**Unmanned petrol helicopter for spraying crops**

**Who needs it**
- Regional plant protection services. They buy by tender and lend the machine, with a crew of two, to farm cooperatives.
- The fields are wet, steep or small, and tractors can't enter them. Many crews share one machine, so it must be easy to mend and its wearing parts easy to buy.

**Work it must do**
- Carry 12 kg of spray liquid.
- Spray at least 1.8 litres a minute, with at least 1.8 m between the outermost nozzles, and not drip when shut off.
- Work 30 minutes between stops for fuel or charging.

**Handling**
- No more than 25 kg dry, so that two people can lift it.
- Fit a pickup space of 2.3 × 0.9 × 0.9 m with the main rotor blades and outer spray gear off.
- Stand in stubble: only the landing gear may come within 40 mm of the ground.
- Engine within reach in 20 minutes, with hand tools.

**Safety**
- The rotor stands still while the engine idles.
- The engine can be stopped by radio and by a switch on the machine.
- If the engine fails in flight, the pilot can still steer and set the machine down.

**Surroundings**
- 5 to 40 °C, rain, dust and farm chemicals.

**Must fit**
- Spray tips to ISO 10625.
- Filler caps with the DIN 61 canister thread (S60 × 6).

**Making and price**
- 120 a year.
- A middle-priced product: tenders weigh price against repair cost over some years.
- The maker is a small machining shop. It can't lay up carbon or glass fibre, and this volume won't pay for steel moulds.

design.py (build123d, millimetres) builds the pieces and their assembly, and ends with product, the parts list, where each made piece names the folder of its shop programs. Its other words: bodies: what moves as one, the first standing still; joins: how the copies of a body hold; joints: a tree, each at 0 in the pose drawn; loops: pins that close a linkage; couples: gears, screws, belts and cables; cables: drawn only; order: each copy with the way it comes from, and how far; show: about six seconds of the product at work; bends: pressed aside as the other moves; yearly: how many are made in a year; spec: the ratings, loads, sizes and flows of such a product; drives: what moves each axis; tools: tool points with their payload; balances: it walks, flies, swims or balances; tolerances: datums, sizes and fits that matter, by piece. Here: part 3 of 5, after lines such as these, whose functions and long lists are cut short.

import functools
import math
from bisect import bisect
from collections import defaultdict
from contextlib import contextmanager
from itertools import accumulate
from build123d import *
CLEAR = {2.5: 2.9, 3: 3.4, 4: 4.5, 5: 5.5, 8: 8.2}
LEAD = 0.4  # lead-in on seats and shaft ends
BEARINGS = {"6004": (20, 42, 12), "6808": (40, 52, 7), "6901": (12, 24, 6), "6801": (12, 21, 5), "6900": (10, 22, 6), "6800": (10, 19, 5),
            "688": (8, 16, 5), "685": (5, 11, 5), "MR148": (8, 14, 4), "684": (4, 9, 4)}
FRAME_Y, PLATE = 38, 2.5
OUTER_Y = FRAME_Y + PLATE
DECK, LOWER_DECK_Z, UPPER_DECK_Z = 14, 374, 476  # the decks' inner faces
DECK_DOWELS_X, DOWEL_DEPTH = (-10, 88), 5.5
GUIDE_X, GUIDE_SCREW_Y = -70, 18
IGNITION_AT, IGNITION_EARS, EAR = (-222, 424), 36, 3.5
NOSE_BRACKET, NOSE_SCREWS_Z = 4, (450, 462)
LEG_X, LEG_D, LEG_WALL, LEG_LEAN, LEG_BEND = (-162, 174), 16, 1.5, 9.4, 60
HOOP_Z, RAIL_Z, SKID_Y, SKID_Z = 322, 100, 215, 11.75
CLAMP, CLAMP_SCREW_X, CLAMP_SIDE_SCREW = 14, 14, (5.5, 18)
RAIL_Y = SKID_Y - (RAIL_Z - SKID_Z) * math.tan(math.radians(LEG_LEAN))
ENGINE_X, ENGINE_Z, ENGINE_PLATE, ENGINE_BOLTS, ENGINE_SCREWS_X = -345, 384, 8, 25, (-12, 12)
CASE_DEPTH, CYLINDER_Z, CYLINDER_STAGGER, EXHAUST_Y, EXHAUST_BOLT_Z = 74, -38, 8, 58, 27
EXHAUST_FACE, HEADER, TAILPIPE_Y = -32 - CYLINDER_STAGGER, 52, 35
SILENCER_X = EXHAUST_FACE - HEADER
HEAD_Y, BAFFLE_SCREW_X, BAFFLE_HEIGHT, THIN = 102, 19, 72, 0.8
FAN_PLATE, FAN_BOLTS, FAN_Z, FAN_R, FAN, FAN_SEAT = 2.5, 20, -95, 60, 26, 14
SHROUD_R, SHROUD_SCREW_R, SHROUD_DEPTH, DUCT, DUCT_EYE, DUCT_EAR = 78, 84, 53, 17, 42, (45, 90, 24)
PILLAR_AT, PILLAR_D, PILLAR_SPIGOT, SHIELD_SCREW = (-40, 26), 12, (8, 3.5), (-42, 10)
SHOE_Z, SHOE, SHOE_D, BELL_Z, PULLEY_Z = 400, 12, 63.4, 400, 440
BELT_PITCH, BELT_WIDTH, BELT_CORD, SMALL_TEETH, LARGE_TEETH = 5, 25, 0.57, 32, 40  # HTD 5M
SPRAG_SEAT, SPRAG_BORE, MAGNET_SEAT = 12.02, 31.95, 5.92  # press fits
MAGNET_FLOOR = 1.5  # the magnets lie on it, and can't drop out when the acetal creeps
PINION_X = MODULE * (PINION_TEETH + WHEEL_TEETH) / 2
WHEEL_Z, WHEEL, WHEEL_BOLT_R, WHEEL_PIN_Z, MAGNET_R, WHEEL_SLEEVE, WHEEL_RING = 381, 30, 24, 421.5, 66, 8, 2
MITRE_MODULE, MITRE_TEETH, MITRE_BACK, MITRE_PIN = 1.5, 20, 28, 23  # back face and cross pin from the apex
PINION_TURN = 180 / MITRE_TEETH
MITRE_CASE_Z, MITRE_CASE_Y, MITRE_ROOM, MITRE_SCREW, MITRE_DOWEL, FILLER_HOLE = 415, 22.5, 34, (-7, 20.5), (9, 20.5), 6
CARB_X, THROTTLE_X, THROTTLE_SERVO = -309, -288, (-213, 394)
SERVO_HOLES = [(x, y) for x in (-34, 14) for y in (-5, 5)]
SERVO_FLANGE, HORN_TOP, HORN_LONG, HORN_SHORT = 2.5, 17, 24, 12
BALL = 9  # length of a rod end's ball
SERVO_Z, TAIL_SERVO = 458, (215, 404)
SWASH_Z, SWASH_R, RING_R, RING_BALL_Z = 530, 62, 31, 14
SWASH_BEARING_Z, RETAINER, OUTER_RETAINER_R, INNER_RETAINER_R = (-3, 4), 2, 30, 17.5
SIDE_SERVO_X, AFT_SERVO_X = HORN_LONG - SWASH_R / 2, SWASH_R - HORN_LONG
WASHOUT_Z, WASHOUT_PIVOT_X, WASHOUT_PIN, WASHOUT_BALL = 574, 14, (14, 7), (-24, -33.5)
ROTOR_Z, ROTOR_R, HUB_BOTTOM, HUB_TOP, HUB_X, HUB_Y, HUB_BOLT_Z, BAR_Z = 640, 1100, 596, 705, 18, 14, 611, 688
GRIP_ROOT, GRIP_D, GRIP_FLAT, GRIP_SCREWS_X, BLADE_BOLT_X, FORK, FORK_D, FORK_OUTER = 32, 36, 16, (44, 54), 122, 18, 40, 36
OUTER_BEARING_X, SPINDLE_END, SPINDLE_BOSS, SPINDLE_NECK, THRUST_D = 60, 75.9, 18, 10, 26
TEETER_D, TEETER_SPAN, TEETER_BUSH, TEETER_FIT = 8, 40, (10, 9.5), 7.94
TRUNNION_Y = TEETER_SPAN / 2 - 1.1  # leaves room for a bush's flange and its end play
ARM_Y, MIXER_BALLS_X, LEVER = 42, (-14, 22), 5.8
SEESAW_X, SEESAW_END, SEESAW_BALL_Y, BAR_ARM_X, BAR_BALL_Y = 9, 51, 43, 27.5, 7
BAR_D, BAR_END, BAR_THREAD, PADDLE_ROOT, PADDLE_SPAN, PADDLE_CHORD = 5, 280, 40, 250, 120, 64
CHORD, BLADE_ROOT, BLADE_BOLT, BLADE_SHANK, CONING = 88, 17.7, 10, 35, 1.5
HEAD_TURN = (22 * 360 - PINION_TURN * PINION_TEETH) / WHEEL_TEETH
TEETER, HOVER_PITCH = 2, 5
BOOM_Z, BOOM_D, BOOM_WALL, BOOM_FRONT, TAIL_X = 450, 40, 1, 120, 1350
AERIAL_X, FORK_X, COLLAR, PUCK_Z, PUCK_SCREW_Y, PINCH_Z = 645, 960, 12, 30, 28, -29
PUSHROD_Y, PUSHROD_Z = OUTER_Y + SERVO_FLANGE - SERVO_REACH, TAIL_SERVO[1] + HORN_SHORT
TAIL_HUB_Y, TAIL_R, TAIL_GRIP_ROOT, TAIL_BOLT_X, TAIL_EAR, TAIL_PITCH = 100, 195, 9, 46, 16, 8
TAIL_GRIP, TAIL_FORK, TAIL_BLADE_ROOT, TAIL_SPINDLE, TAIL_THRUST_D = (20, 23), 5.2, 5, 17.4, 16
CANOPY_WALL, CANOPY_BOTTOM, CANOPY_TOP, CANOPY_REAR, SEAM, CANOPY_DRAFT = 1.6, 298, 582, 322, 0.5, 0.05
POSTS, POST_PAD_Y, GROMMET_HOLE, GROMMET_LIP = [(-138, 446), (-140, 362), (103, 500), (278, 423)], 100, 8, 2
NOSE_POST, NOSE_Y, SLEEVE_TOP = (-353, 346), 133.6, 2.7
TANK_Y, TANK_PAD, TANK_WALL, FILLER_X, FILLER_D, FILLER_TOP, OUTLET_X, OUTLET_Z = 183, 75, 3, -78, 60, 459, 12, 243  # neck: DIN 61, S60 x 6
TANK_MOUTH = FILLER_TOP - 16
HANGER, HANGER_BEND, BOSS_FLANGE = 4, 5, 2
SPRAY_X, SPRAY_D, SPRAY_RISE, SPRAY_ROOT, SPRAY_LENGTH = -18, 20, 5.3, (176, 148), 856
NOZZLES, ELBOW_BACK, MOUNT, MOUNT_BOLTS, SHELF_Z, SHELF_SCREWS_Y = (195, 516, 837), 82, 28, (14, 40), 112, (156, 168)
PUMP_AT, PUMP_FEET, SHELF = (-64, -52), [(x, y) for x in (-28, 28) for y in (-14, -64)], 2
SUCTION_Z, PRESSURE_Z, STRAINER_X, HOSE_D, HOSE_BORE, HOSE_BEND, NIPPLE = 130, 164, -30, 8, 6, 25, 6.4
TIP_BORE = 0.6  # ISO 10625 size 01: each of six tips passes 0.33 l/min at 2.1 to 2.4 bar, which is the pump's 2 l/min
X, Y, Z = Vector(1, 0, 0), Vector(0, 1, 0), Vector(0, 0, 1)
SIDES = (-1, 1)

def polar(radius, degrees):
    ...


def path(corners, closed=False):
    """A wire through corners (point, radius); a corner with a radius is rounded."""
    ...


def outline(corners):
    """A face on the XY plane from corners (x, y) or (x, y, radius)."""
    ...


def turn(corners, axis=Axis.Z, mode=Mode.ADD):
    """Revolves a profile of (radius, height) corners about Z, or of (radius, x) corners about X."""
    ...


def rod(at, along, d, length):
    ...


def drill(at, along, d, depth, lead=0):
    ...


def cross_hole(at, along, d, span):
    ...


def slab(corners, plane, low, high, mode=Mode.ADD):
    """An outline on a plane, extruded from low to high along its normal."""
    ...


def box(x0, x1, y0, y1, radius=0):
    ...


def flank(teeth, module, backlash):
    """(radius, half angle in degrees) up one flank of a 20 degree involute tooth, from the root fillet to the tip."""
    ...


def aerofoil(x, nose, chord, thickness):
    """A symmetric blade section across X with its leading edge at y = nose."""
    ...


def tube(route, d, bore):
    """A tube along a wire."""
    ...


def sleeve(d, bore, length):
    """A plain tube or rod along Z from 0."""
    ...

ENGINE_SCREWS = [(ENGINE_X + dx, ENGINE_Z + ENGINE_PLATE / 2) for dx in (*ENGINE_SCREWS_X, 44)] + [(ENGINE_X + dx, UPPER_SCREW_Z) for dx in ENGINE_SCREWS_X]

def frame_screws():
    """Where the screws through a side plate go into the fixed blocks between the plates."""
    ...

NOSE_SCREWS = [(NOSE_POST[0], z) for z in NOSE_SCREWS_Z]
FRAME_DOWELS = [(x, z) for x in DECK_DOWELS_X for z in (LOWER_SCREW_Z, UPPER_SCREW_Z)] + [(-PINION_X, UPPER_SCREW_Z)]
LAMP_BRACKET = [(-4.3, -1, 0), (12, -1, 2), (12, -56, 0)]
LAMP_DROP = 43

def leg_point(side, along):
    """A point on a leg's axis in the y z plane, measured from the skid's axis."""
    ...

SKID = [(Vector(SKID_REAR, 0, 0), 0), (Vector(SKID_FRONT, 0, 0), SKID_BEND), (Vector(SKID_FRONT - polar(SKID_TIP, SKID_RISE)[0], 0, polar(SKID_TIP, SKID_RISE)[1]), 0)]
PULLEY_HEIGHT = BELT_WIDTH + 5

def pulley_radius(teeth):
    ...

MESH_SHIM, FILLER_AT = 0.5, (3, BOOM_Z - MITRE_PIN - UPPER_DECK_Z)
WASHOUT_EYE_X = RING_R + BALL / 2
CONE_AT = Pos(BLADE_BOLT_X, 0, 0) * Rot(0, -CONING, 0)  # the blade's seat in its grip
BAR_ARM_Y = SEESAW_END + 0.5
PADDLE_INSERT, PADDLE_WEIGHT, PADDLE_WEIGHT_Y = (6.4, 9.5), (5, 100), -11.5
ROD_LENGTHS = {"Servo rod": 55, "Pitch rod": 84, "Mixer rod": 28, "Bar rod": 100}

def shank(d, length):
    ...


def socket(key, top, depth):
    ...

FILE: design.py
def cap_screw(d, length):
    head, key = {2.5: (4.5, 2), 3: (5.5, 2.5), 4: (7, 3), 5: (8.5, 4), 8: (13, 6)}[d]
    with BuildPart() as part:
        turn([*shank(d, length), (head / 2, 0), (head / 2, 0.9 * d), (0.45 * head, d), (0, d)])
        socket(key, d, 0.55 * d)
    return part.part


def button_screw(d, length):
    head, key = {3: (5.7, 2), 4: (7.6, 2.5), 5: (9.5, 3)}[d]
    with BuildPart() as part:
        turn([*shank(d, length), (head / 2, 0), (head / 2, 0.08 * d), (0.45 * head, 0.22 * d), (0.27 * head, 0.55 * d), (0, 0.55 * d)])
        socket(key, 0.55 * d, 0.33 * d)
    return part.part


def set_screw(d, length):
    with BuildPart() as part:
        turn([*shank(d, length), (0, 0)])
        socket(d / 2, 0, d / 2)
    return part.part


def shoulder_screw(d, length, tail):
    """To ISO 7379; z = 0 is the shoulder's end."""
    thread_d, head, height = {4: (3, 3.5, 3), 8: (6, 6.5, 5.5), 10: (8, 8, 7)}[d]
    top = length + height
    with BuildPart() as part:
        turn([*shank(thread_d, tail), (d / 2 - 0.02, 0), (d / 2 - 0.02, length), (head, length), (head, top - 0.4), (head - 0.4, top), (0, top)])
        socket(d / 2, top, 0.45 * d)
    return part.part


def flanged(d, bore, length, flange, thickness):
    """A bush or clinch nut: the flange stands on z = 0, the shank points down."""
    with BuildPart() as part:
        turn([(bore / 2, -length), (d / 2, -length), (d / 2, 0), (flange / 2, 0), (flange / 2, thickness), (bore / 2, thickness)])
    return part.part


def roll_pin(d, length):
    """A tenth over size when free; drawn as fitted, without its slot"""
    return sleeve(d + 0.04, 0.6 * d, length)


def nut(d, flats, height, collar=0):
    with BuildPart() as part:
        slab([polar(flats / math.sqrt(3), 60 * k) for k in range(6)], Plane.XY, 0, height)
        if collar:
            add(Solid.make_cone(0.47 * flats, 0.4 * flats, collar, Plane.XY.offset(height)))
        drill((0, 0, 0), Z, d, height + collar)
    return part.part


def inner_ring(size):
    bore, outside, width = BEARINGS[size]
    return sleeve(bore + 0.32 * (outside - bore), bore, width)


def outer_ring(size):
    """With its seals, which stand 0.3 back."""
    bore, outside, width = BEARINGS[size]
    seal, race = (bore + 0.32 * (outside - bore)) / 2 + 0.1, (outside - 0.32 * (outside - bore)) / 2
    with BuildPart() as part:
        turn([(seal, 0.3), (race, 0.3), (race, 0), (outside / 2, 0), (outside / 2, width), (race, width), (race, width - 0.3), (seal, width - 0.3)])
    return part.part


def thrust_race(d, bore, washer, width):
    """The flat housing washer, with cage and balls on it."""
    with BuildPart() as part:
        turn([(bore / 2, 0), (d / 2 + 0.005, 0), (d / 2 + 0.005, washer), (d / 2 - 0.2, washer), (d / 2 - 0.2, width), (bore / 2, width)])
    return part.part


def oil_seal():
    with BuildPart() as part:
        turn([(6, 0), (11.05, 0), (11.05, 5), (10, 5), (10, 1.2), (7.2, 1.2), (7.2, 4), (6, 4)])
    return part.part


def ball_ring(ball, bore, width):
    with BuildPart() as part:
        Sphere(ball / 2)
        Cylinder(ball, width, mode=Mode.INTERSECT)
        Cylinder(bore / 2, width, mode=Mode.SUBTRACT)
    return part.part


def swash_race():
    with BuildPart() as part:
        Cylinder(35 / 2, 12)
        Sphere(29.1 / 2, mode=Mode.SUBTRACT)
    return part.part


def rod_end():
    """The ball's centre is the origin; the M3 shank points along X."""
    with BuildPart() as part:
        Cylinder(6, 3.6)
        add(Solid.make_cone(1.7, 3, 3.5, Plane((4.5, 0, 0), z_dir=X)))
        add(rod((8, 0, 0), X, 6, 8))
        Sphere(4.05, mode=Mode.SUBTRACT)
        drill((16, 0, 0), -X, 3, 8.5)
    return part.part


def rod_end_ball():
    with BuildPart() as part:
        Sphere(4)
        Cylinder(2.3, BALL)
        Cylinder(3.1 / 2, BALL, mode=Mode.SUBTRACT)
    return part.part


def servo_case():
    """The output is on Z; z = 0 is the flange's underside."""
    with BuildPart() as part:
        slab(box(-30, 10, -10, 10, 1.5), Plane.XY, -27, 10)
        slab(box(-37.5, 17.5, -9.5, 9.5, 1.5), Plane.XY, 0, SERVO_FLANGE)
        add(rod((0, 0, 10), Z, 13, 1.5))
        drill((0, 0, 11.5), -Z, 6.1, 6)
        for hole in SERVO_HOLES:
            drill((*hole, 0), Z, CLEAR[2.5], SERVO_FLANGE)
    return part.part


def servo_horn():
    with BuildPart() as part:
        add(rod((0, 0, 5.6), Z, 6, 8))
        slab([(-6, -7, 5), (HORN_LONG + 4, -3.6, 3), (HORN_LONG + 4, 3.6, 3), (-6, 7, 5)], Plane.XY, HORN_TOP - 4, HORN_TOP)
        for x in (HORN_SHORT, HORN_LONG):
            drill((x, 0, HORN_TOP), -Z, 3, 4)
    return part.part


def mitre_gear():
    """The apex is the origin, the hub toward +z, a tooth and the pin hole on X."""
    cone = MITRE_MODULE * MITRE_TEETH / math.sqrt(2)
    side = [(r / math.sqrt(2) / (math.sqrt(2) * cone - r / math.sqrt(2)), a * math.sqrt(2)) for r, a in flank(MITRE_TEETH * math.sqrt(2), MITRE_MODULE, 0.14)[2:]]
    side = [(0.837, side[0][1]), *side[1:]]
    ring = [polar(slope, 360 / MITRE_TEETH * k + way * a) for k in range(MITRE_TEETH) for way in SIDES for slope, a in side[::-way]]
    with BuildPart() as part:
        loft([Pos(0, 0, z) * outline([(x * z, y * z) for x, y in ring]) for z in (9, 19)], ruled=True)
        turn([(6, 12), (9.5, 12), (11.45, 10.05), (16, 14), (12, 18), (6, 18)], mode=Mode.INTERSECT)
        turn([(6, 17), (11, 17), (11, MITRE_BACK), (6, MITRE_BACK)])
        cross_hole((0, 0, MITRE_PIN), X, 3, 24)
    return part.part


def pulley_teeth(teeth):
    """HTD 5M teeth between two flanges, from z = 0 up: grooves 2.16 deep with flared mouths and tips of R0.45."""
    r, width = pulley_radius(teeth), BELT_WIDTH + 1
    groove = [(r - 0.06, -1.8, 0.45), (r - 2.16, -1.4, 1.5), (r - 2.16, 1.4, 1.5), (r - 0.06, 1.8, 0.45)]
    slab([(*tuple(Vector(x, y).rotate(Axis.Z, 360 * k / teeth))[:2], radius) for k in range(teeth) for x, y, radius in groove], Plane.XY, 2, 2 + width)
    for z in (0, 2 + width):
        add(rod((0, 0, z), Z, 2 * r + 6, 2))


def engine_pulley():
    with BuildPart() as part:
        pulley_teeth(SMALL_TEETH)
        add(rod((0, 0, 0), -Z, 24, 8))
        drill((0, 0, -8), Z, 12, 40, LEAD)
        cross_hole((0, 0, -4), X, 4, 26)
    return part.part


def freewheel_pulley():
    with BuildPart() as part:
        pulley_teeth(LARGE_TEETH)
        for z, way in ((0, Z), (PULLEY_HEIGHT, -Z)):  # S6 seats for two CSK12 sprag clutches, which stay tight when the aluminium is warm
            drill((0, 0, z), way, SPRAG_BORE, 10, LEAD)
        drill((0, 0, 0), Z, 27, PULLEY_HEIGHT)
    return part.part


BLADE_SPAN = ROTOR_R - BLADE_BOLT_X
BLADE_SECTIONS = [(-24, -40, 136, 24), (56, -40, 136, 24), (170, -22, CHORD, 11), (BLADE_SPAN + 1, -22, CHORD, 11)]  # x, leading edge, chord, thickness
BLADE_PLAN = [(-20, -21, 16), (56, -21), (160, -23), (BLADE_SPAN, -23, 12), (BLADE_SPAN, 67, 8), (170, 67, 60), (56, 21, 40), (-20, 21, 16)]


def main_blade():
    """Moulded carbon of symmetric section, which has no pitching moment, from a blade maker. The bolt is at the origin, on the quarter chord."""
    with BuildPart() as part:
        loft([aerofoil(*row) for row in BLADE_SECTIONS], ruled=True)
        slab(BLADE_PLAN, Plane.XY, -BLADE_ROOT / 2, BLADE_ROOT / 2, Mode.INTERSECT)
        cross_hole((0, 0, 0), Z, BLADE_BOLT + 0.05, BLADE_ROOT)
    return part.part


def tail_blade():
    """Moulded carbon. The bolt is at the origin, the leading edge toward +y."""
    span = TAIL_R - TAIL_BOLT_X
    with BuildPart() as part:
        loft([Rot(180, 0, 0) * aerofoil(*s) for s in ((14, -7, 17, 4.6), (42, -11, 40, 5.6), (span - 12, -10, 36, 4.6), (span, -6, 26, 3))], ruled=True)
        slab([(-10, -10, 9), (18, -10), (18, 10), (-10, 10, 9)], Plane.XY, -TAIL_BLADE_ROOT / 2, TAIL_BLADE_ROOT / 2)
        cross_hole((0, 0, 0), Z, 5.05, TAIL_BLADE_ROOT)
    return part.part


BELT_SPAN = -PINION_X - ENGINE_X


def belt():
    """Its teeth run in the pulleys' grooves, but only its back is drawn"""
    with BuildPart() as part:
        for grow, mode in ((1.8, Mode.ADD), (0.02, Mode.SUBTRACT)):
            a, b = pulley_radius(SMALL_TEETH) + grow, pulley_radius(LARGE_TEETH) + grow
            way = math.degrees(math.acos((a - b) / BELT_SPAN))
            p, q = Vector(polar(a, way)), Vector(polar(b, way)) + X * BELT_SPAN
            p2, q2 = Vector(p.X, -p.Y), Vector(q.X, -q.Y)
            loop = Wire([Edge.make_line(q, p), Edge.make_three_point_arc(p, (-a, 0), p2), Edge.make_line(p2, q2), Edge.make_three_point_arc(q2, (BELT_SPAN + b, 0), q)])
            extrude(Face(loop), BELT_WIDTH, dir=Z, mode=mode)
    return part.part


CARB_FACE = CARB_X - ENGINE_X


def engine_case():
    """Opposed twin; z = 0 is its mounting face."""
    with BuildPart() as part:
        slab(box(-CARB_FACE, CARB_FACE, -32, 32, 12), Plane.XY, -CASE_DEPTH, -12)
        slab(box(-32, 32, -32, 32, 7), Plane.XY, -12, 0)
        add(rod((0, 0, 0), Z, 35.95, 6))
        add(rod((-46, 0, -66), Z, 28, 52))  # starter motor
        for side in SIDES:
            x = side * CYLINDER_STAGGER
            add(rod((x, side * 30, CYLINDER_Z), side * Y, 46, 68))
            for k in range(9):
                size = 32 if k < 7 else 32 - 3 * (k - 6)
                y = side * (43 + 7 * k)
                slab(box(x - size, x + size, CYLINDER_Z - size, CYLINDER_Z + size, 10), Plane.XZ, -y - 1, -y + 1)
            add(rod((x, side * 98, CYLINDER_Z), side * Y, 19, 24))  # plug cap
            for way in SIDES:
                add(rod((x + way * BAFFLE_SCREW_X, side * HEAD_Y, CYLINDER_Z), -side * Y, 9, 12))
                drill((x + way * BAFFLE_SCREW_X, side * HEAD_Y, CYLINDER_Z), -side * Y, 4, 9)
            slab(box(side * EXHAUST_Y - 13, side * EXHAUST_Y + 13, CYLINDER_Z - 32, CYLINDER_Z + 32, 5), Plane.YZ, EXHAUST_FACE, x - 14)
            drill((EXHAUST_FACE, side * EXHAUST_Y, CYLINDER_Z), X, 18, 8)
            for way in SIDES:
                drill((EXHAUST_FACE, side * EXHAUST_Y, CYLINDER_Z + way * EXHAUST_BOLT_Z), X, 4, 12)
                drill((way * ENGINE_BOLTS, side * ENGINE_BOLTS, 0), -Z, 5, 11)
                drill((way * FAN_BOLTS, side * FAN_BOLTS, -CASE_DEPTH), Z, 4, 11)
            drill((CARB_FACE, 0, CYLINDER_Z + side * 19), -X, 4, 11)
        drill((CARB_FACE, 0, CYLINDER_Z), -X, 16, 8)
        cross_hole((0, 0, -30), Z, 20.1, 120)
    return part.part


def crankshaft():
    shoe, pilot = SHOE_Z - ENGINE_Z, BELL_Z + 26 - ENGINE_Z
    with BuildPart() as part:
        turn([(0, FAN_Z - 28), (5, FAN_Z - 28), (5, FAN_Z - 13.8), (7.48, FAN_Z - 13.8), (7.48, FAN_Z), (10, FAN_Z), (10, shoe), (7.48, shoe), (7.48, shoe + SHOE - 0.2),
              (5, shoe + SHOE - 0.2), (5, pilot - 6), (4, pilot - 6), (4, pilot), (0, pilot)])
        for z in (FAN_Z - 12, shoe + 1):  # keys
            slab(box(5, 9.5, -2.48, 2.48), Plane.XY, z, z + 10)
    return part.part


def silencer():
    """The origin is on the engine's axis, at the height of the cylinders."""
    x = SILENCER_X
    with BuildPart() as part:
        add(Plane((x, 0, 0), z_dir=Y) * Cylinder(22, 164, mode=Mode.PRIVATE))
        fillet(part.edges().filter_by(GeomType.CIRCLE), 8)
        add(rod((x, TAILPIPE_Y, 0), -Z, 16, 80))  # passes midway between canopy and fan duct, and ends well under the canopy
        for side in SIDES:
            add(rod((EXHAUST_FACE, side * EXHAUST_Y, 0), -X, 21, HEADER))
            slab(box(side * EXHAUST_Y - 12, side * EXHAUST_Y + 12, -32, 32, 8), Plane.YZ, EXHAUST_FACE - 4, EXHAUST_FACE)
        drill((x, -74, 0), Y, 41, 148)
        drill((x, TAILPIPE_Y, 0), -Z, 14, 80)
        for side in SIDES:
            drill((EXHAUST_FACE, side * EXHAUST_Y, 0), -X, 18, HEADER)
            for way in SIDES:
                drill((EXHAUST_FACE, side * EXHAUST_Y, way * EXHAUST_BOLT_Z), -X, CLEAR[4], 4)
    return part.part


THROTTLE_FACE = PUSHROD_Y - BALL / 2


def carburettor():
    with BuildPart() as part:
        slab(box(-11, 11, -24, 24, 8), Plane.YZ, 0, 5)
        slab(box(-13, 13, -14, 14, 3), Plane.YZ, 5, 36)
        add(rod((36, 0, 0), X, 24, 8))
        barb((26, -13, -6), -Y, 8, 4)
        drill((0, 0, 0), X, 16, 44)
        drill((26, 0, -6), -Y, 2, 21)
        drill((THROTTLE_X - CARB_X, 13, 0), -Y, 5.1, 24)
        for side in SIDES:
            drill((0, 0, side * 19), X, CLEAR[4], 5)
    return part.part


def throttle_lever():
    with BuildPart() as part:
        add(rod((0, -10.9, 0), Y, 5, THROTTLE_FACE + 10))
        slab([(-5, -5, 4), (5, -5, 4), (4, HORN_LONG + 4, 3), (-4, HORN_LONG + 4, 3)], Plane.XZ, -THROTTLE_FACE, 3.5 - THROTTLE_FACE)
        add(Plane((0, 0, 0), z_dir=(1, 0, 1)) * Cylinder(7.4, 0.8, mode=Mode.PRIVATE))  # butterfly
        drill((0, THROTTLE_FACE, HORN_LONG), -Y, 3, 4)
    return part.part


def air_filter():
    with BuildPart() as part:
        turn([(12, 0), (15, 0), (15, 8), (19, 10), (19, 36, 6), (0, 36), (0, 30), (12, 30)])
    return part.part


def unit(length, width, height, radius=3):
    with BuildPart() as part:
        slab(box(-length / 2, length / 2, -width / 2, width / 2, radius), Plane.XY, 0, height)
        chamfer(part.edges().group_by(Axis.Z)[-1], 1)
    return part.part


def eared_unit(length, width, height, ears):
    with BuildPart() as part:
        add(unit(length, width, height))
        slab(box(-ears - 4, ears + 4, -6, 6, 3), Plane.XY, 0, EAR)
        for side in SIDES:
            drill((side * ears, 0, 0), Z, CLEAR[2.5], EAR)
    return part.part


def speed_sensor():
    with BuildPart() as part:
        add(unit(10, 46, 5.5))
        for side in SIDES:
            drill((0, side * GUIDE_SCREW_Y, 0), Z, 4, 6)
    return part.part


def satellite_aerial():
    with BuildPart() as part:
        turn([(0, 0), (33, 0), (39, 5, 3), (30, 15, 14), (0, 17)])
        for side in SIDES:
            drill((0, side * PUCK_SCREW_Y, 0), Z, 3, 7)
    return part.part


def stub(d, length, tail_d, tail):
    """A round head above z = 0 on a thinner tail below it: aerials, the lamp, and plugs, whose ribs are left off"""
    with BuildPart() as part:
        turn([(0, -tail), (tail_d / 2, -tail), (tail_d / 2, 0), (d / 2, 0), (d / 2, length, min(d / 2, length) * 0.7), (0, length)])
    return part.part


def toggle_switch():
    with BuildPart() as part:
        slab(box(-6.5, 6.5, -4, 4), Plane.XY, -13, -3)
        slab(box(-5, 5, -0.4, 0.4), Plane.XY, -18, -13)
        turn([(0, -3), (3, -3), (3, 5), (1.35, 5), (1.65, 14.7, 1.4), (0, 14.7)])
    return part.part


def grommet():
    """z = 0 is the canopy's outer face."""
    with BuildPart() as part:
        low = -CANOPY_WALL - GROMMET_LIP
        turn([(3, low), (4.1, low), (4.7, -CANOPY_WALL), (GROMMET_HOLE / 2, -CANOPY_WALL), (GROMMET_HOLE / 2, 0), (6, 0), (6, GROMMET_LIP, 1), (3, GROMMET_LIP)])
    return part.part


def screw_cap(d, neck, height, bore):
    """z = 0 is the face that seals on the neck."""
    with BuildPart() as part:
        turn([(neck / 2, 3 - height), (d / 2 - 1, 3 - height), (d / 2 - 1, 3, 2), (bore / 2, 3), (bore / 2, 0), (neck / 2, 0)])
        with BuildSketch(Plane.XY.offset(3 - height)):
            with PolarLocations(d / 2 - 1.2, 18):
                Rectangle(2.4, 3)
        extrude(amount=height - 3)
    return part.part


def filler_neck():
    """z = 0 is the rim; the spigot below centres it in the tank's mouth."""
    r, foot = FILLER_D / 2, TANK_MOUTH - FILLER_TOP
    with BuildPart() as part:
        turn([(r - 5.5, 0), (r, 0), (r, foot), (r - 3.8, foot), (r - 3.8, foot - 4), (r - 5.5, foot - 4)])
    return part.part


def filler_cap():
    with BuildPart() as part:
        add(screw_cap(90, FILLER_D, 19, 2))
        turn([(FILLER_D / 2 + 2.5, -16), (41.5, -16), (41.5, 0), (FILLER_D / 2 + 2.5, 0)], mode=Mode.SUBTRACT)
    return part.part


def fuel_cap():
    with BuildPart() as part:
        add(screw_cap(44, 34, 14, 2.5))
        barb((0, 0, 3), Z, 9, 4)
        drill((0, 0, 3), Z, 2.5, 9)
        add(rod((0, 12, 3), Z, 9, 10))  # filling valve
    return part.part


def tank_insert():
    with BuildPart() as part:
        turn([(0, -11), (4.45, -11), (4.45, 0), (7, 0), (7, BOSS_FLANGE), (2.5, BOSS_FLANGE), (2.5, -9), (0, -9)])
    return part.part


def barb(at, along, length=12, d=HOSE_BORE):
    """A hose nipple whose ridge stretches the hose by a twelfth."""
    add(rod(at, along, d, length))
    add(Solid.make_cone(0.54 * d, 0.505 * d, 3, Plane(Vector(at) + Vector(along) * (length - 4), z_dir=along)))


def tank_outlet():
    with BuildPart() as part:
        turn([(2, 3), (4.95, 3), (4.95, 0), (9, 0), (9, -4), (NIPPLE / 2, -4), (NIPPLE / 2, -16), (2, -16)])
    return part.part


def hose_tee():
    """The run lies along X, the branch along Y."""
    with BuildPart() as part:
        add([rod((-8, 0, 0), X, 11, 16), rod((0, 0, 0), Y, 10, 8)])
        for way in (-X, X):
            barb(way * 8, way)
        barb((0, 8, 0), Y)
        cross_hole((0, 0, 0), X, 4, 40)
        drill((0, 0, 0), Y, 3.9, 20)
    return part.part


def strainer():
    with BuildPart() as part:
        r = NIPPLE / 2
        turn([(2, -12), (r, -12), (r, 0), (7, 0), (11, 5), (11, 16), (12.5, 16), (12.5, 24), (11, 24), (11, 35), (7, 40), (r, 40), (r, 52), (2, 52), (2, 34), (9, 34), (9, 6), (2, 6)])
    return part.part


PUMP_AXIS, PUMP_INLET_Z = 34, SUCTION_Z - SHELF_Z - SHELF
PUMP_OUTLET_Z = PRESSURE_Z - SHELF_Z - SHELF


def pump():
    """It stands on z = 0; the head is toward +y, the motor toward -y."""
    with BuildPart() as part:
        slab(box(-22, 22, 4, 60, 8), Plane.XZ, -12, 22)
        add(rod((0, -22, PUMP_AXIS), -Y, 42, 62))
        slab(box(-34, 34, -71, -7, 6), Plane.XY, 0, 4)
        slab(box(-10, 10, -70, -22), Plane.XY, 4, 16)
        barb((-22, 0, PUMP_INLET_Z), -X)
        barb((0, 12, PUMP_OUTLET_Z), Y)
        drill((0, 0, 10), Z, 12, 45)
        drill((0, 0, PUMP_INLET_Z), -X, 4, 34)
        drill((0, 0, PUMP_OUTLET_Z), Y, 4, 24)
        for foot in PUMP_FEET:
            drill((*foot, 0), Z, CLEAR[4], 4)
    return part.part


ELBOW_Z, ELBOW_RISE, NOZZLE_TOP = 15, 32, 31
ELBOW_SCREW_Y, ELBOW_EAR, SEAL_SEAT_R = 15.5, 6, 11.1


def saddle_half(hole):
    """The upper half of a clamp round the arm, which runs along X."""
    with BuildSketch(Plane.YZ) as ring:
        Circle(SPRAY_D / 2 + 3)
        Rectangle(2 * ELBOW_SCREW_Y + 7, 2 * ELBOW_EAR)
        Circle(SPRAY_D / 2, mode=Mode.SUBTRACT)
        add(outline(box(-30, 30, 0.5, 30)), mode=Mode.INTERSECT)
    extrude(ring.sketch, 8, both=True)
    for side in SIDES:
        drill((0, side * ELBOW_SCREW_Y, 0), Z, hole, ELBOW_EAR)


def seal_blank(d, low, high):
    """A disc that is curved to the arm, between two radii."""
    with BuildPart(mode=Mode.PRIVATE) as part:
        add(rod((-10, 0, 0), X, 2 * high, 20))
        cross_hole((0, 0, 0), X, 2 * low, 20)
        add(rod((0, 0, 0), Z, d, 20), mode=Mode.INTERSECT)
    return part.part


def elbow_seal():
    """Squeezed from 1.4 to 1.1 thick between saddle and arm."""
    with BuildPart() as part:
        add(seal_blank(12, SEAL_SEAT_R - 1.4, SEAL_SEAT_R))
        drill((0, 0, 0), Z, 7, 20)
    return part.part


def elbow_cap():
    with BuildPart() as part:
        saddle_half(CLEAR[3])
    return part.part


def arm_elbow():
    """The origin is on the arm's axis; the barb points outward and up."""
    way = Vector(polar(1, ELBOW_RISE)[0], 0, polar(1, ELBOW_RISE)[1])
    with BuildPart() as part:
        saddle_half(3)
        add(seal_blank(13.6, SPRAY_D / 2 - 1, SEAL_SEAT_R), mode=Mode.SUBTRACT)
        turn([(0, 8), (3.4, 8), (3.4, 11.5), (5, 11.5), (5, ELBOW_Z + 4, 4), (0, ELBOW_Z + 4)])
        barb((0, 0, ELBOW_Z), way, 15)
        drill((0, 0, 8), Z, 4, ELBOW_Z - 6)
        drill((0, 0, ELBOW_Z), way, 3.6, 15)
    return part.part


def nozzle():
    """Clamped on the arm along X; the liquid passes round the tube, past the drip-stop valve and out of the fan tip."""
    with BuildPart() as part:
        add(rod((-12, 0, 0), X, 38, 24))
        turn([(0, -84), (5, -84), (7, -79), (11, -78), (11, -62), (8, -62), (8, -52), (10, -50), (10, -16), (7, 0), (7, NOZZLE_TOP + 6, 5), (0, NOZZLE_TOP + 6)])
        add(rod((0, 0, -42), -X, 20, 18))
        add(rod((-16, 0, -42), -X, 27, 17))
        barb((0, 0, NOZZLE_TOP), -X, 18)
        cross_hole((0, 0, 0), X, SPRAY_D, 30)
        turn([(12.5, -3), (16, -3), (16, 3), (12.5, 3)], Axis.X, Mode.SUBTRACT)
        drill((0, 0, 14), Z, 4, NOZZLE_TOP - 12)
        drill((0, 0, NOZZLE_TOP), -X, 3.6, 18)
        drill((0, 0, -14), -Z, 4, 69)
        drill((0, 0, -83), -Z, TIP_BORE, 1)
    return part.part


def run_of(corners, radius):
    return path([(corner, radius * (0 < k < len(corners) - 1)) for k, corner in enumerate(corners)])


def hose(corners, d=HOSE_D, bore=HOSE_BORE, bend=HOSE_BEND):
    return tube(run_of(corners, bend), d, bore)


def nozzle_hose():
    """From an elbow at the origin over to its nozzle."""
    dx, dz = polar(1, ELBOW_RISE)
    start, knee = Vector(7 * dx, 0, ELBOW_Z + 7 * dz), Vector(42 * dx, 0, ELBOW_Z + 42 * dz)
    return tube(path([(start, 0), (knee, 30), ((ELBOW_BACK - 24, 0, NOZZLE_TOP), HOSE_BEND), ((ELBOW_BACK - 8, 0, NOZZLE_TOP), 0)]), HOSE_D, HOSE_BORE)


# ---------------------------------------------------------------- places, bodies, joints and order of assembly

places, bodies = defaultdict(list), defaultdict(list, frame=[])

joins, joints, loops, order = [], [], [], []
benches = [order]
named = {}


def seat(origin, out=Z, x=None):
    """A place whose z points out of the face that the piece sits on."""
    return Plane(origin, x_dir=x, z_dir=out).location


def axis_of(at, local=Z):
    return (at * Pos(local)).position - at.position


def copy(piece, at, body="frame"):
    places[piece].append(at)
    bodies[body].append(name := f"{piece}-{len(places[piece])}")
    return name


def step(names, come, travel):
    """come is the side that the piece comes from, or a list of straight moves from its place outward."""
    way_in = {"path": come} if isinstance(come, list) else {"from": Vector(come).normalized(), "travel": travel}
    benches[-1].append({"put": names, **(way_in if any("put" in earlier for earlier in benches[-1]) else {})})


def put(piece, at, body="frame", come=None, travel=40, **fixed):
    """Places a copy as the next step. It comes along its own z unless told; press=, glue= and so on name what it is joined to."""
    name = copy(piece, at, body)
    step([name], axis_of(at) if come is None else come, travel)
    for how, others in fixed.items():
        joins.extend([name, other, how] for other in ([others] if isinstance(others, str) else others))
    return name


def lay(piece, at, **fixed):
    """A belt or hose that is threaded into place."""
    name = copy(piece, at)
    benches[-1].append({"put": [name], "in_place": "threaded"})
    joins.extend([name, other, how] for how, others in fixed.items() for other in others)
    return name


def pair(fixed, moving, at, fixed_body, moving_body, come=None, travel=40, turned=Pos()):
    """The two parts of one bought unit."""
    names = [copy(fixed, at, fixed_body), copy(moving, at * turned, moving_body)]
    step(names, axis_of(at) if come is None else come, travel)
    return names


def bearing(size, at, housing, outer_body, inner_body, come=None, travel=20):
    outer, inner = pair(f"Bearing {size} outer", f"Bearing {size} inner", at, outer_body, inner_body, come, travel)
    joins.append([outer, housing, "press"])
    return inner


def screws(piece, seats, body="frame"):
    """Those that end in metal without a lock nut are set with threadlocker"""
    for at in seats:
        put(piece, at, body, travel=int(piece.rpartition("x")[2]) + 4)


@contextmanager
def group(name, come, travel):
    """What is built aside first, and then comes in as one."""
    benches.append([])
    yield
    order.append({"group": name, "steps": benches.pop()})
    step(["@" + name], come, travel)


def joint(name, kind, on, at, axis, span=None, moves=None, **more):
    joints.append({"name": name, "type": kind, "on": on, "moves": moves or name, "at": at, "axis": axis, **({"range": span} if span else {}), **more})


def ball_centre(face):
    return (face * Pos(0, 0, BALL / 2)).position


def end_on(face, owner, link, toward):
    """A rod end whose ball stands on a face of the body owner, with its shank toward a point."""
    centre = ball_centre(face)
    way, out = (toward - centre).normalized(), axis_of(face)
    names = [copy("Rod end", seat(centre, out - way * out.dot(way), way), link), copy("Rod end ball", seat(centre, out), owner)]
    step(names, -way, 12)


def pushrod(name, piece, start, end, come):
    """A rod between two balls; start and end are (face, body). The nylon rod ends grip its threads as a lock nut does."""
    a, b = ball_centre(start[0]), ball_centre(end[0])
    way = (b - a).normalized()
    with group(name, come, 30):
        put(piece, seat((a + b) / 2 - way * ROD_LENGTHS[piece] / 2, way), name)
        end_on(*start, name, b)
        end_on(*end, name, a)
    for face, owner in (start, end):
        screws("Screw M3x14", [face * Pos(0, 0, BALL)], owner)
    joint(name, "ball", start[1], a, way)
    loops.append({"between": [name, end[1]], "type": "ball", "at": b})


def hinged_link(name, pivot, owner, face, other, come):
    """A link with an eye on a pivot screw at one end and a ball at the other."""
    eye, ball = (pivot * Pos(0, 0, 3)).position, ball_centre(face)
    out = axis_of(pivot)
    way = (ball - eye).normalized()
    with group(name, come, 30):
        put("Link eye", seat(eye, out, way), name)
        put("Set screw M3x14", seat(eye + way * 21, way), name, travel=14)
        end_on(face, other, name, eye)
    put("Pivot screw", pivot, owner, travel=14)
    screws("Screw M3x14", [face * Pos(0, 0, BALL)], other)
    joint(name, "hinge", owner, eye, out)
    loops.append({"between": [name, other], "type": "ball", "at": ball})


def servo(name, origin, out, long_end, horn, come, span, screw="Screw M2.5x5"):
    """A servo with its flange's underside at origin; gives a function for the ball's seat on its horn."""
    at = seat(origin, out, -Vector(long_end))
    turned = at.inverse() * seat(origin, out, horn)
    named[name] = pair("Servo", "Servo horn", at, "frame", name, come, 50, turned)
    behind = Vector(come).dot(Vector(out)) < 0
    screws(screw, [at * (Pos(*hole, 0) * Rot(180, 0, 0) if behind else Pos(*hole, SERVO_FLANGE)) for hole in SERVO_HOLES])
    joint(name, "hinge", "frame", origin, out, span)
    return lambda reach: (at * turned * Pos(reach, 0, HORN_TOP), name)


def on_plate(side, x, z, rise=0):
    return seat((x, side * (OUTER_Y + rise), z), side * Y)


def fit_plate(side):
    """A side plate with its swashplate servo."""
    put("Side plate", seat((0, side * FRAME_Y + PLATE * (side > 0), 0), -Y, X))
    return servo("left servo" if side < 0 else "right servo", (SIDE_SERVO_X, side * OUTER_Y, SERVO_Z), side * Y, -Z, -X, side * Y, [-26, 26])(HORN_LONG)


def fit_posts(side):
    for x, z in POSTS:
        put("Canopy post", on_plate(side, x, z), travel=20)
        screws("Button screw M4x10", [seat((x, side * FRAME_Y, z), -side * Y)])


SHAFTS = {"main rotor": ("6004", 0), "countershaft": ("6900", -PINION_X), "tail pinion": ("6900", PINION_X)}


def fit_deck(piece, at, come, shafts):
    housing = put(piece, at)
    return [bearing(size, at * Pos(x, 0, -BEARINGS[size][2]), housing, "frame", body, come) for body, (size, x) in SHAFTS.items() if body in shafts]


def cross_pin(d, length, centre, along, body, **fixed):
    return put(f"Roll pin {d}x{length}", seat(Vector(centre) - Vector(along) * length / 2, along), body, travel=length + 4, **fixed)


def mitre(at, body, shaft, come):
    gear = put("Mitre gear", at, body, come, 70)
    cross_pin(3, 22, (at * Pos(0, 0, MITRE_PIN)).position, axis_of(at, X), body, press=[gear, shaft])
    return gear


HEAD = Rot(0, 0, HEAD_TURN)
HALVES = [(f" {k + 1}", Rot(0, 0, 180 * k)) for k in range(2)]


def fit_gearbox():
    with group("gearbox", -Y, 200):
        seats = fit_deck("Lower deck", Pos(0, 0, LOWER_DECK_Z), Z, SHAFTS)
        put("Speed sensor", Pos(GUIDE_X, 0, LOWER_DECK_Z))
        screws("Screw M4x18", [seat((GUIDE_X, side * GUIDE_SCREW_Y, LOWER_DECK_Z - DECK), -Z) for side in SIDES])
        with group("mast", Z, 60):
            named["mast"] = put("Mast", HEAD * Pos(0, 0, LOWER_DECK_Z), "main rotor", press=seats[0])
            hub = put("Wheel hub", HEAD * Pos(0, 0, LOWER_DECK_Z), "main rotor", -Z, 70)
            cross_pin(5, 32, (0, 0, WHEEL_PIN_Z), axis_of(HEAD, Y), "main rotor", press=[hub, named["mast"]])
            wheel = put("Main wheel", HEAD * Pos(0, 0, WHEEL_Z), "main rotor", -Z, 50)
            for k in range(6):
                put("Wheel sleeve", HEAD * Pos(*polar(WHEEL_BOLT_R, 60 * k), WHEEL_Z), "main rotor", -Z, WHEEL + 4, press=wheel)
            put("Wheel ring", HEAD * Pos(0, 0, WHEEL_Z - WHEEL_RING), "main rotor", -Z, 30)
            screws("Button screw M4x40", [HEAD * seat((*polar(WHEEL_BOLT_R, 60 * k), WHEEL_Z - WHEEL_RING), -Z) for k in range(6)], "main rotor")
            for side in SIDES:
                put("Magnet", HEAD * Pos(side * MAGNET_R, 0, WHEEL_Z + MAGNET_FLOOR), "main rotor", Z, WHEEL + 2, press=wheel)
        front = put("Pinion shaft", Pos(-PINION_X, 0, LOWER_DECK_Z) * Rot(0, 0, 180 + PINION_TURN), "countershaft", travel=60, press=seats[1])
        put("Pulley spacer", Pos(-PINION_X, 0, WHEEL_Z + WHEEL + 2), "countershaft", travel=80)
        with group("freewheel", Z, 60):
            pulley = put("Freewheel pulley", Pos(-PINION_X, 0, PULLEY_Z), "countershaft")
            for rise, come in ((0, -Z), (PULLEY_HEIGHT - 10, Z)):
                put("Freewheel", Pos(-PINION_X, 0, PULLEY_Z + rise), "countershaft", come, press=[pulley, front])
        with group("tail pinion", Z, 60):
            rear = put("Pinion shaft", Pos(PINION_X, 0, LOWER_DECK_Z) * Rot(0, 0, PINION_TURN), "tail pinion", press=seats[2])
            with group("mitre case", Z, 80):
                named["mitre case"] = case = put("Mitre case", Pos(PINION_X, 0, UPPER_DECK_Z))
                put("Oil seal", Pos(PINION_X, 0, MITRE_CASE_Z), come=-Z, travel=10, press=case)
            mitre(Pos(PINION_X, 0, BOOM_Z) * Rot(0, 0, PINION_TURN - 90) * Rot(180, 0, 0), "tail pinion", rear, Z)
            put("Grease plug", seat((PINION_X + FILLER_AT[0], -MITRE_CASE_Y, UPPER_DECK_Z + FILLER_AT[1]), -Y), travel=8, press=case)
    joint("main rotor", "hinge", "frame", (0, 0, ROTOR_Z), -Z)
    joint("countershaft", "hinge", "frame", (-PINION_X, 0, PULLEY_Z), Z)
    joint("tail pinion", "hinge", "frame", (PINION_X, 0, PULLEY_Z), Z)
    return [named["mast"], front, rear]


def fit_engine():
    at = Pos(ENGINE_X, 0, ENGINE_Z)
    with group("engine", -Y, 260):
        put("Engine plate", at)
        for side in SIDES:
            put("Clutch pillar", Pos(ENGINE_X + PILLAR_AT[0], side * PILLAR_AT[1], (ENGINE_Z + ENGINE_PLATE + UPPER_DECK_Z) / 2), travel=10)
            screws("Button screw M4x14", [at * seat((PILLAR_AT[0], side * PILLAR_AT[1], 0), -Z)])
        _, crank = pair("Engine", "Crankshaft", at, "frame", "crank", -Z, 60)
        screws("Button screw M5x16", [at * Pos(x * ENGINE_BOLTS, y * ENGINE_BOLTS, ENGINE_PLATE) for x in SIDES for y in SIDES])
        under = at * Pos(0, 0, -CASE_DEPTH - FAN_PLATE)
        put("Fan plate", under, come=-Z)
        screws("Button screw M4x10", [under * seat((x * FAN_BOLTS, y * FAN_BOLTS, 0), -Z) for x in SIDES for y in SIDES])
        put("Fan duct", under, come=-Z, travel=60)
        put("Fan", at * Pos(0, 0, FAN_Z), "crank", -Z)
        put("Washer M10", at * seat((0, 0, FAN_Z - FAN_SEAT), -Z), "crank", travel=18)
        put("Lock nut M10", at * seat((0, 0, FAN_Z - FAN_SEAT - 2), -Z), "crank", travel=18)
        put("Fan shroud", under, come=-Z, travel=60)
        for k in range(4):
            lug = under * Pos(*polar(SHROUD_SCREW_R, 45 + 90 * k))
            screws("Button screw M4x30", [lug * Pos(0, 0, FAN_PLATE)])
            put("Lock nut M4", lug * seat((0, 0, -DUCT - 5), -Z), travel=8)
        put("Silencer", at * Pos(0, 0, CYLINDER_Z), come=-X)
        screws("Screw M4x12", [at * seat((EXHAUST_FACE - 4, y * EXHAUST_Y, CYLINDER_Z + z * EXHAUST_BOLT_Z), -X) for y in SIDES for z in SIDES])
        put("Heat shield", at * Pos(0, 0, ENGINE_PLATE), come=[Z * 1, X * -80])
        screws("Button screw M4x8", [at * Pos(SHIELD_SCREW[0], side * SHIELD_SCREW[1], ENGINE_PLATE + THIN) for side in SIDES])
        carb = Pos(CARB_X, 0, ENGINE_Z + CYLINDER_Z)
        body, _ = pair("Carburettor", "Throttle lever", carb, "frame", "throttle", X, 30, Pos(THROTTLE_X - CARB_X, 0, 0))
        screws("Screw M4x12", [carb * seat((5, 0, side * 19), X) for side in SIDES])
        put("Air filter", carb * seat((36, 0, 0), X), travel=20, clamp=body)
        put("Clutch shoe", Pos(ENGINE_X, 0, SHOE_Z), "crank")
        put("Washer M10", Pos(ENGINE_X, 0, SHOE_Z + SHOE), "crank", travel=20)
        put("Nut M10", Pos(ENGINE_X, 0, SHOE_Z + SHOE + 2), "crank", travel=20)
        with group("clutch bell", Z, 40):
            named["bell"] = bell = put("Clutch bell", Pos(ENGINE_X, 0, BELL_Z), "clutch")
            put("Clutch liner", Pos(ENGINE_X, 0, BELL_Z), "clutch", -Z, 24, glue=bell)
            joins.append([bearing("688", Pos(ENGINE_X, 0, BELL_Z + 21), bell, "clutch", "crank", -Z, 30), crank, "press"])
            pulley = put("Engine pulley", Pos(ENGINE_X, 0, PULLEY_Z), "clutch", travel=60)
            cross_pin(4, 24, (ENGINE_X, 0, PULLEY_Z - 4), X, "clutch", press=[pulley, bell])
    joint("crank", "hinge", "frame", at.position, Z)
    joint("clutch", "hinge", "frame", (ENGINE_X, 0, BELL_Z), Z)
    joint("throttle", "hinge", "frame", (THROTTLE_X, 0, ENGINE_Z + CYLINDER_Z), Y, [-36, 38])


def fit_baffles():
    """Round the cylinders, once the frame is shut; the nose brackets reach over them."""
    for side in SIDES:
        head = seat((ENGINE_X + side * CYLINDER_STAGGER, side * HEAD_Y, ENGINE_Z + CYLINDER_Z), side * Y, X)
        put("Cylinder baffle", head, travel=90)
        screws("Button screw M4x8", [head * Pos(way * BAFFLE_SCREW_X, 0, THIN) for way in SIDES])
        put("Nose bracket", seat((NOSE_POST[0], 0, 0), Z, side * Y), come=side * Y, travel=20)
        screws("Button screw M4x8", [on_plate(side, x, z, NOSE_BRACKET) for x, z in NOSE_SCREWS])


def fasten_plate(side, plate):
    """The dowels' holes are reamed through plate and decks together, once these are aligned and screwed tight."""
    screws("Button screw M4x10", [on_plate(side, x, z) for x, z in frame_screws() + ENGINE_SCREWS])
    for x, z in FRAME_DOWELS:
        put("Dowel 3x8", on_plate(side, x, z, -PLATE - DOWEL_DEPTH), travel=12, press=plate)


def fit_swashplate():
    at, centre, (low, high) = Pos(0, 0, SWASH_Z), Pos(0, 0, SWASH_Z + RING_BALL_Z), SWASH_BEARING_Z
    with group("swashplate", Z, 130):
        fixed = put("Fixed ring", at, "fixed ring")
        inner = bearing("6808", at * Pos(0, 0, low), fixed, "fixed ring", "turning ring")
        put("Outer retainer", at * Pos(0, 0, high), "fixed ring", travel=10)
        screws("Button screw M3x8", [at * Pos(*polar(OUTER_RETAINER_R, 120 * k), high + RETAINER) for k in range(3)], "fixed ring")
        with group("turning ring", Z, 30):
            turning = put("Turning ring", HEAD * at, "turning ring", press=inner)
            race, _ = pair("Swash race", "Swash ball", HEAD * centre, "turning ring", "swash ball", Z, 24)
            joins.append([race, turning, "press"])
        put("Inner retainer", HEAD * at * Pos(0, 0, low - RETAINER), "turning ring", -Z, 10)
        screws("Screw M2.5x8", [HEAD * at * seat((*polar(INNER_RETAINER_R, 45 + 90 * k), low - RETAINER), -Z) for k in range(4)], "turning ring")
    roller = seat((GUIDE_X, 0, SWASH_Z), X)
    put("Guide roller", roller, "guide roller", Z, 50)
    put("Dowel 4x40", at * seat((-38, 0, 0), -X), "fixed ring", travel=44, press=fixed)
    joint("collective", "slide", "main rotor", centre.position, Z, [-10, 10], "swash ball")
    joint("cyclic", "ball", "swash ball", centre.position, Z, {"tilt": [-8, 8], "lean": [-8, 8], "turn": [-1, 1]}, "turning ring")
    joint("fixed ring", "hinge", "turning ring", at.position, Z)
    joint("guide roller", "slide", "fixed ring", roller.position, X)
    loops.append({"between": ["frame", "guide roller"], "type": "slot", "at": roller.position, "axis": X, "along": Z})


def servo_link(way, horn):
    out = Vector(polar(1, way))
    pushrod(horn[1] + " link", "Servo rod", horn, (seat(Z * SWASH_Z + out * (SWASH_R - BALL / 2), out), "fixed ring"), out if way else [X * 3, Z * 200])


def fit_head():
    washout = HEAD * Pos(0, 0, WASHOUT_Z)
    ring_face = lambda half, way: HEAD * half * seat((*polar(RING_R, way), SWASH_Z + RING_BALL_Z), (*polar(1, way), 0))
    with group("washout", Z, 70):
        block = put("Washout block", washout, "washout block")
        put("Washout bush", washout * Pos(0, 0, -8), "washout block", travel=20, press=block)
        for tag, half in HALVES:
            pivot = washout * half * seat((WASHOUT_PIVOT_X, -HUB_Y, 0), -Y)
            arm = put("Washout arm", washout * half, "washout arm" + tag, axis_of(pivot), 30)
            put("Pivot bush", pivot * Pos(0, 0, 0.1), "washout arm" + tag, travel=10, press=arm)
            put("Pivot screw", pivot, "washout block", travel=14)
            joint("washout arm" + tag, "hinge", "washout block", pivot.position, axis_of(pivot))
    joint("washout block", "slide", "main rotor", washout.position, Z)
    for tag, half in HALVES:
        hinged_link("radius link" + tag, washout * half * seat((WASHOUT_EYE_X, -3, 0), Y), "washout arm" + tag, ring_face(half, 0), "turning ring", axis_of(HEAD * half, X))

    centre, bar = HEAD * Pos(0, 0, ROTOR_Z), HEAD * Pos(0, 0, BAR_Z)
    rocked = centre * Rot(0, TEETER, 0)
    grips = [rocked * half * Rot(-HOVER_PITCH, 0, 0) for _, half in HALVES]
    with group("rotor head", Z, 70):
        hub = put("Rotor hub", centre, "main rotor")
        for _, half in HALVES:
            put("Dowel 3x36", HEAD * half * seat((*WASHOUT_PIN, HUB_BOTTOM + 9), -Z), "main rotor", travel=14, press=hub)
        spindle = put("Spindle", rocked, "spindle", axis_of(rocked, X), 120)
        for side in SIDES:
            put("Teeter bush", centre * seat((0, side * TRUNNION_Y, 0), side * Y), "main rotor", travel=14, press=hub)
        put("Teeter bolt", rocked * seat((0, -TEETER_SPAN / 2, 0), Y), "spindle", travel=56, press=spindle)
        put("Washer M6", rocked * seat((0, -TEETER_SPAN / 2, 0), -Y), "spindle", travel=14)
        put("Lock nut M6", rocked * seat((0, -TEETER_SPAN / 2 - 1.6, 0), -Y), "spindle", travel=14)
        for (tag, half), at in zip(HALVES, grips):
            grip, out = "grip" + tag, axis_of(at, X)
            along = lambda x: at * seat((x, 0, 0), X)
            put("Damper", centre * half * seat((20, 0, 0), X), "main rotor", out, 70)
            put("Spindle spacer", along(28), "spindle", travel=60)
            with group(grip, out, 60):
                holder = put("Blade grip", at, grip)
                inners = [bearing("6901", along(GRIP_ROOT), holder, grip, "spindle", -out), bearing("6901", along(OUTER_BEARING_X), holder, grip, "spindle", travel=90)]
                joins.extend([inner, spindle, "press"] for inner in inners)
                put("Pitch arm", at, grip, axis_of(at, -Y), 20)
                screws("Screw M4x14", [at * seat((x, -GRIP_FLAT - 8, 0), -Y) for x in GRIP_SCREWS_X], grip)
            put("Shim 20x26", along(OUTER_BEARING_X + 6), grip, travel=90)  # keeps the flat housing washer off the inner ring
            race, _ = pair("Thrust race", "Thrust washer", along(OUTER_BEARING_X + 7), grip, "spindle", travel=90, turned=Pos(0, 0, 6.3))
            joins.append([race, holder, "press"])
            put("Wide washer M8", along(SPINDLE_END + 0.1), "spindle", travel=80)
            put("Screw M8x16", along(SPINDLE_END + 2.1), "spindle", travel=90)
            joint("blade pitch" + tag, "hinge", "spindle", at.position, -out, [-2 - HOVER_PITCH, 12 - HOVER_PITCH], grip)
            pivot = at * seat((0, -ARM_Y, 0), -Y, X)
            with group("mixer" + tag, axis_of(pivot), 20):
                mixer = put("Mixer", pivot * Pos(0, 0, 0.1), "mixer" + tag)
                put("Pivot bush", pivot * Pos(0, 0, 0.1), "mixer" + tag, travel=10, press=mixer)
            put("Pivot screw", pivot, grip, travel=14)
            joint("mixer" + tag, "hinge", grip, pivot.position, axis_of(pivot))
        with group("seesaw", axis_of(bar, Y), 90):
            seesaw = put("Seesaw", bar, "seesaw")
            inners = [bearing("685", bar * half * seat((0, SEESAW_END - 5, 0), Y), seesaw, "seesaw", "bar") for _, half in HALVES]
        for _, half in HALVES:
            inner = bearing("684", bar * half * seat((SEESAW_X + 2, 0, 0), X), hub, "main rotor", "seesaw")
            put("Pivot screw", bar * half * seat((SEESAW_X, 0, 0), X), "seesaw", travel=16)
    put("Hub bolt", HEAD * seat((0, HUB_Y, HUB_BOLT_Z), Y), "main rotor", travel=40)
    put("Lock nut M5", HEAD * seat((0, -HUB_Y, HUB_BOLT_Z), -Y), "main rotor", travel=10)
    joint("teeter", "hinge", "main rotor", centre.position, axis_of(centre, Y), [-3.5 - TEETER, 3.5 - TEETER], "spindle", holds_by=["Damper-1", spindle])
    # The bar rocks at any teeter; its whole range is given with the head level
    joint("bar teeter", "hinge", "main rotor", bar.position, axis_of(bar, X), [-15, 15], "seesaw", holds_by="load", after={"teeter": -TEETER})
    joint("bar feather", "hinge", "seesaw", bar.position, axis_of(bar, Y), [-15, 15], "bar")

    for (tag, half), at in zip(HALVES, grips):
        short, long = (at * seat((x, -ARM_Y - 0.1 - LEVER, 0), -Y) for x in MIXER_BALLS_X)
        pushrod("pitch link" + tag, "Pitch rod", (ring_face(half, -90), "turning ring"), (short, "mixer" + tag), [axis_of(short) * 20, Z * 200])
        top = bar * half * seat((SEESAW_X, -SEESAW_BALL_Y, 0), X)
        pushrod("mixer link" + tag, "Mixer rod", (long, "mixer" + tag), (top, "seesaw"), axis_of(long) + axis_of(top))
    put("Stabiliser bar", bar * seat((0, -BAR_END, 0), Y), "bar", travel=2 * BAR_END, press=inners)
    for tag, half in HALVES:
        out = axis_of(bar * half, -Y)
        put("Shim 5x7", bar * half * seat((0, -SEESAW_END, 0), -Y), "bar", travel=240)
        put("Bar arm", bar * half, "bar", out, 290)
        put("Set screw M4x8", bar * half * seat((BAR_D / 2 + 8, -BAR_ARM_Y - 4, 0), X), "bar", travel=12)
        put("Nut M5", bar * half * seat((0, 4.7 - PADDLE_ROOT, 0), -Y), "bar", travel=40)
        with group("paddle" + tag, out, 40):
            root = bar * half * seat((0, -PADDLE_ROOT, 0), Z, -Y)
            paddle = put("Paddle", root, "bar")
            put("Paddle weight", root * seat((0, PADDLE_WEIGHT_Y, 0), X), "bar", -out, PADDLE_WEIGHT[1] + 4, glue=paddle)
            put("Paddle insert", bar * half * seat((0, -PADDLE_ROOT, 0), -Y), "bar", -out, 12, press=paddle)
    for tag, half in HALVES:
        low, top = washout * half * seat((*WASHOUT_BALL, 0), -Y), bar * half * seat((-BAR_ARM_X, -BAR_BALL_Y, 0), -X)
        pushrod("bar link" + tag, "Bar rod", (low, "washout arm" + tag), (top, "bar"), axis_of(low))
    return grips


def fit_blades(grips):
    for (tag, _), at in zip(HALVES, grips):
        grip, root = "grip" + tag, at * CONE_AT
        put("Main blade", root, grip, axis_of(root, X), 60)
        put("Blade bolt", root * Pos(0, 0, FORK_OUTER / 2 - BLADE_SHANK), grip, travel=52)
        put("Washer M8", root * seat((0, 0, -FORK_OUTER / 2), -Z), grip, travel=16)
        put("Lock nut M8", root * seat((0, 0, -FORK_OUTER / 2 - 1.6), -Z), grip, travel=16)


def fit_undercarriage():
    with group("undercarriage", -Z, 60):
        hoops, rails = [], []
        for x, name in zip(LEG_X, ("front legs", "rear legs")):
            with group(name, X, 40):
                hoops.append(put("Leg hoop", Pos(x, 0, 0), weld=rails))
                put("Cross rail", Pos(x, 0, RAIL_Z) * Rot(0, 0, 90), come=-Z, travel=120, weld=hoops[-1])
            rails = rails or [put("Side rail", Pos(sum(LEG_X) / 2, side * RAIL_Y, RAIL_Z) * Rot(side * LEG_LEAN, 0, 0), come=X, weld=hoops) for side in SIDES]
        for side in SIDES:
            up = (leg_point(side, 1) - leg_point(side, 0))
            feet = [put("Foot", seat(leg_point(side, 0) + X * x, up, X), come=-up, weld=hoop) for x, hoop in zip(LEG_X, hoops)]
            skid = put("Skid", Pos(0, side * SKID_Y, SKID_Z), come=-X, travel=420, weld=feet)
            named["skid", side] = skid
    for side in SIDES:
        for end, before in ((SKID[0][0], SKID[1][0]), (SKID[2][0], SKID[1][0])):
            put("Skid plug", seat(end + Vector(0, side * SKID_Y, SKID_Z), end - before), travel=14, press=named["skid", side])
    for x, hoop in zip(LEG_X, hoops):
        for side in SIDES:
            at = seat((x, side * (FRAME_Y - CLAMP / 2), HOOP_Z), -Y, X)
            put("Tube cap", at, come=-Z, travel=20, clamp=hoop)
            for way in SIDES:
                under = seat(at.position + Vector(way * CLAMP_SCREW_X, 0, -7.5), -Z)
                if (x, side, way) == (LEG_X[1], -1, 1):
                    bracket = put("Lamp bracket", Pos(under.position), come=-Z, travel=20)
                    put("Status lamp", seat(under.position + Vector(LAMP_BRACKET[1][0] + 1, 0, -LAMP_DROP), X), travel=20)
                    put("Nut M8", seat(under.position + Vector(LAMP_BRACKET[1][0] - 1, 0, -LAMP_DROP), -X), travel=10)
                    under *= Pos(0, 0, 2)
                screws("Screw M4x16", [under])
    return rails


TAIL = seat((TAIL_X, TAIL_HUB_Y, BOOM_Z), Y, X) * Rot(0, 0, 90 + PINION_TURN)  # the tail rotor's frame
across_boom = lambda x: seat((x, 0, BOOM_Z), X, Y)  # for pieces drawn with X to the right and Y up
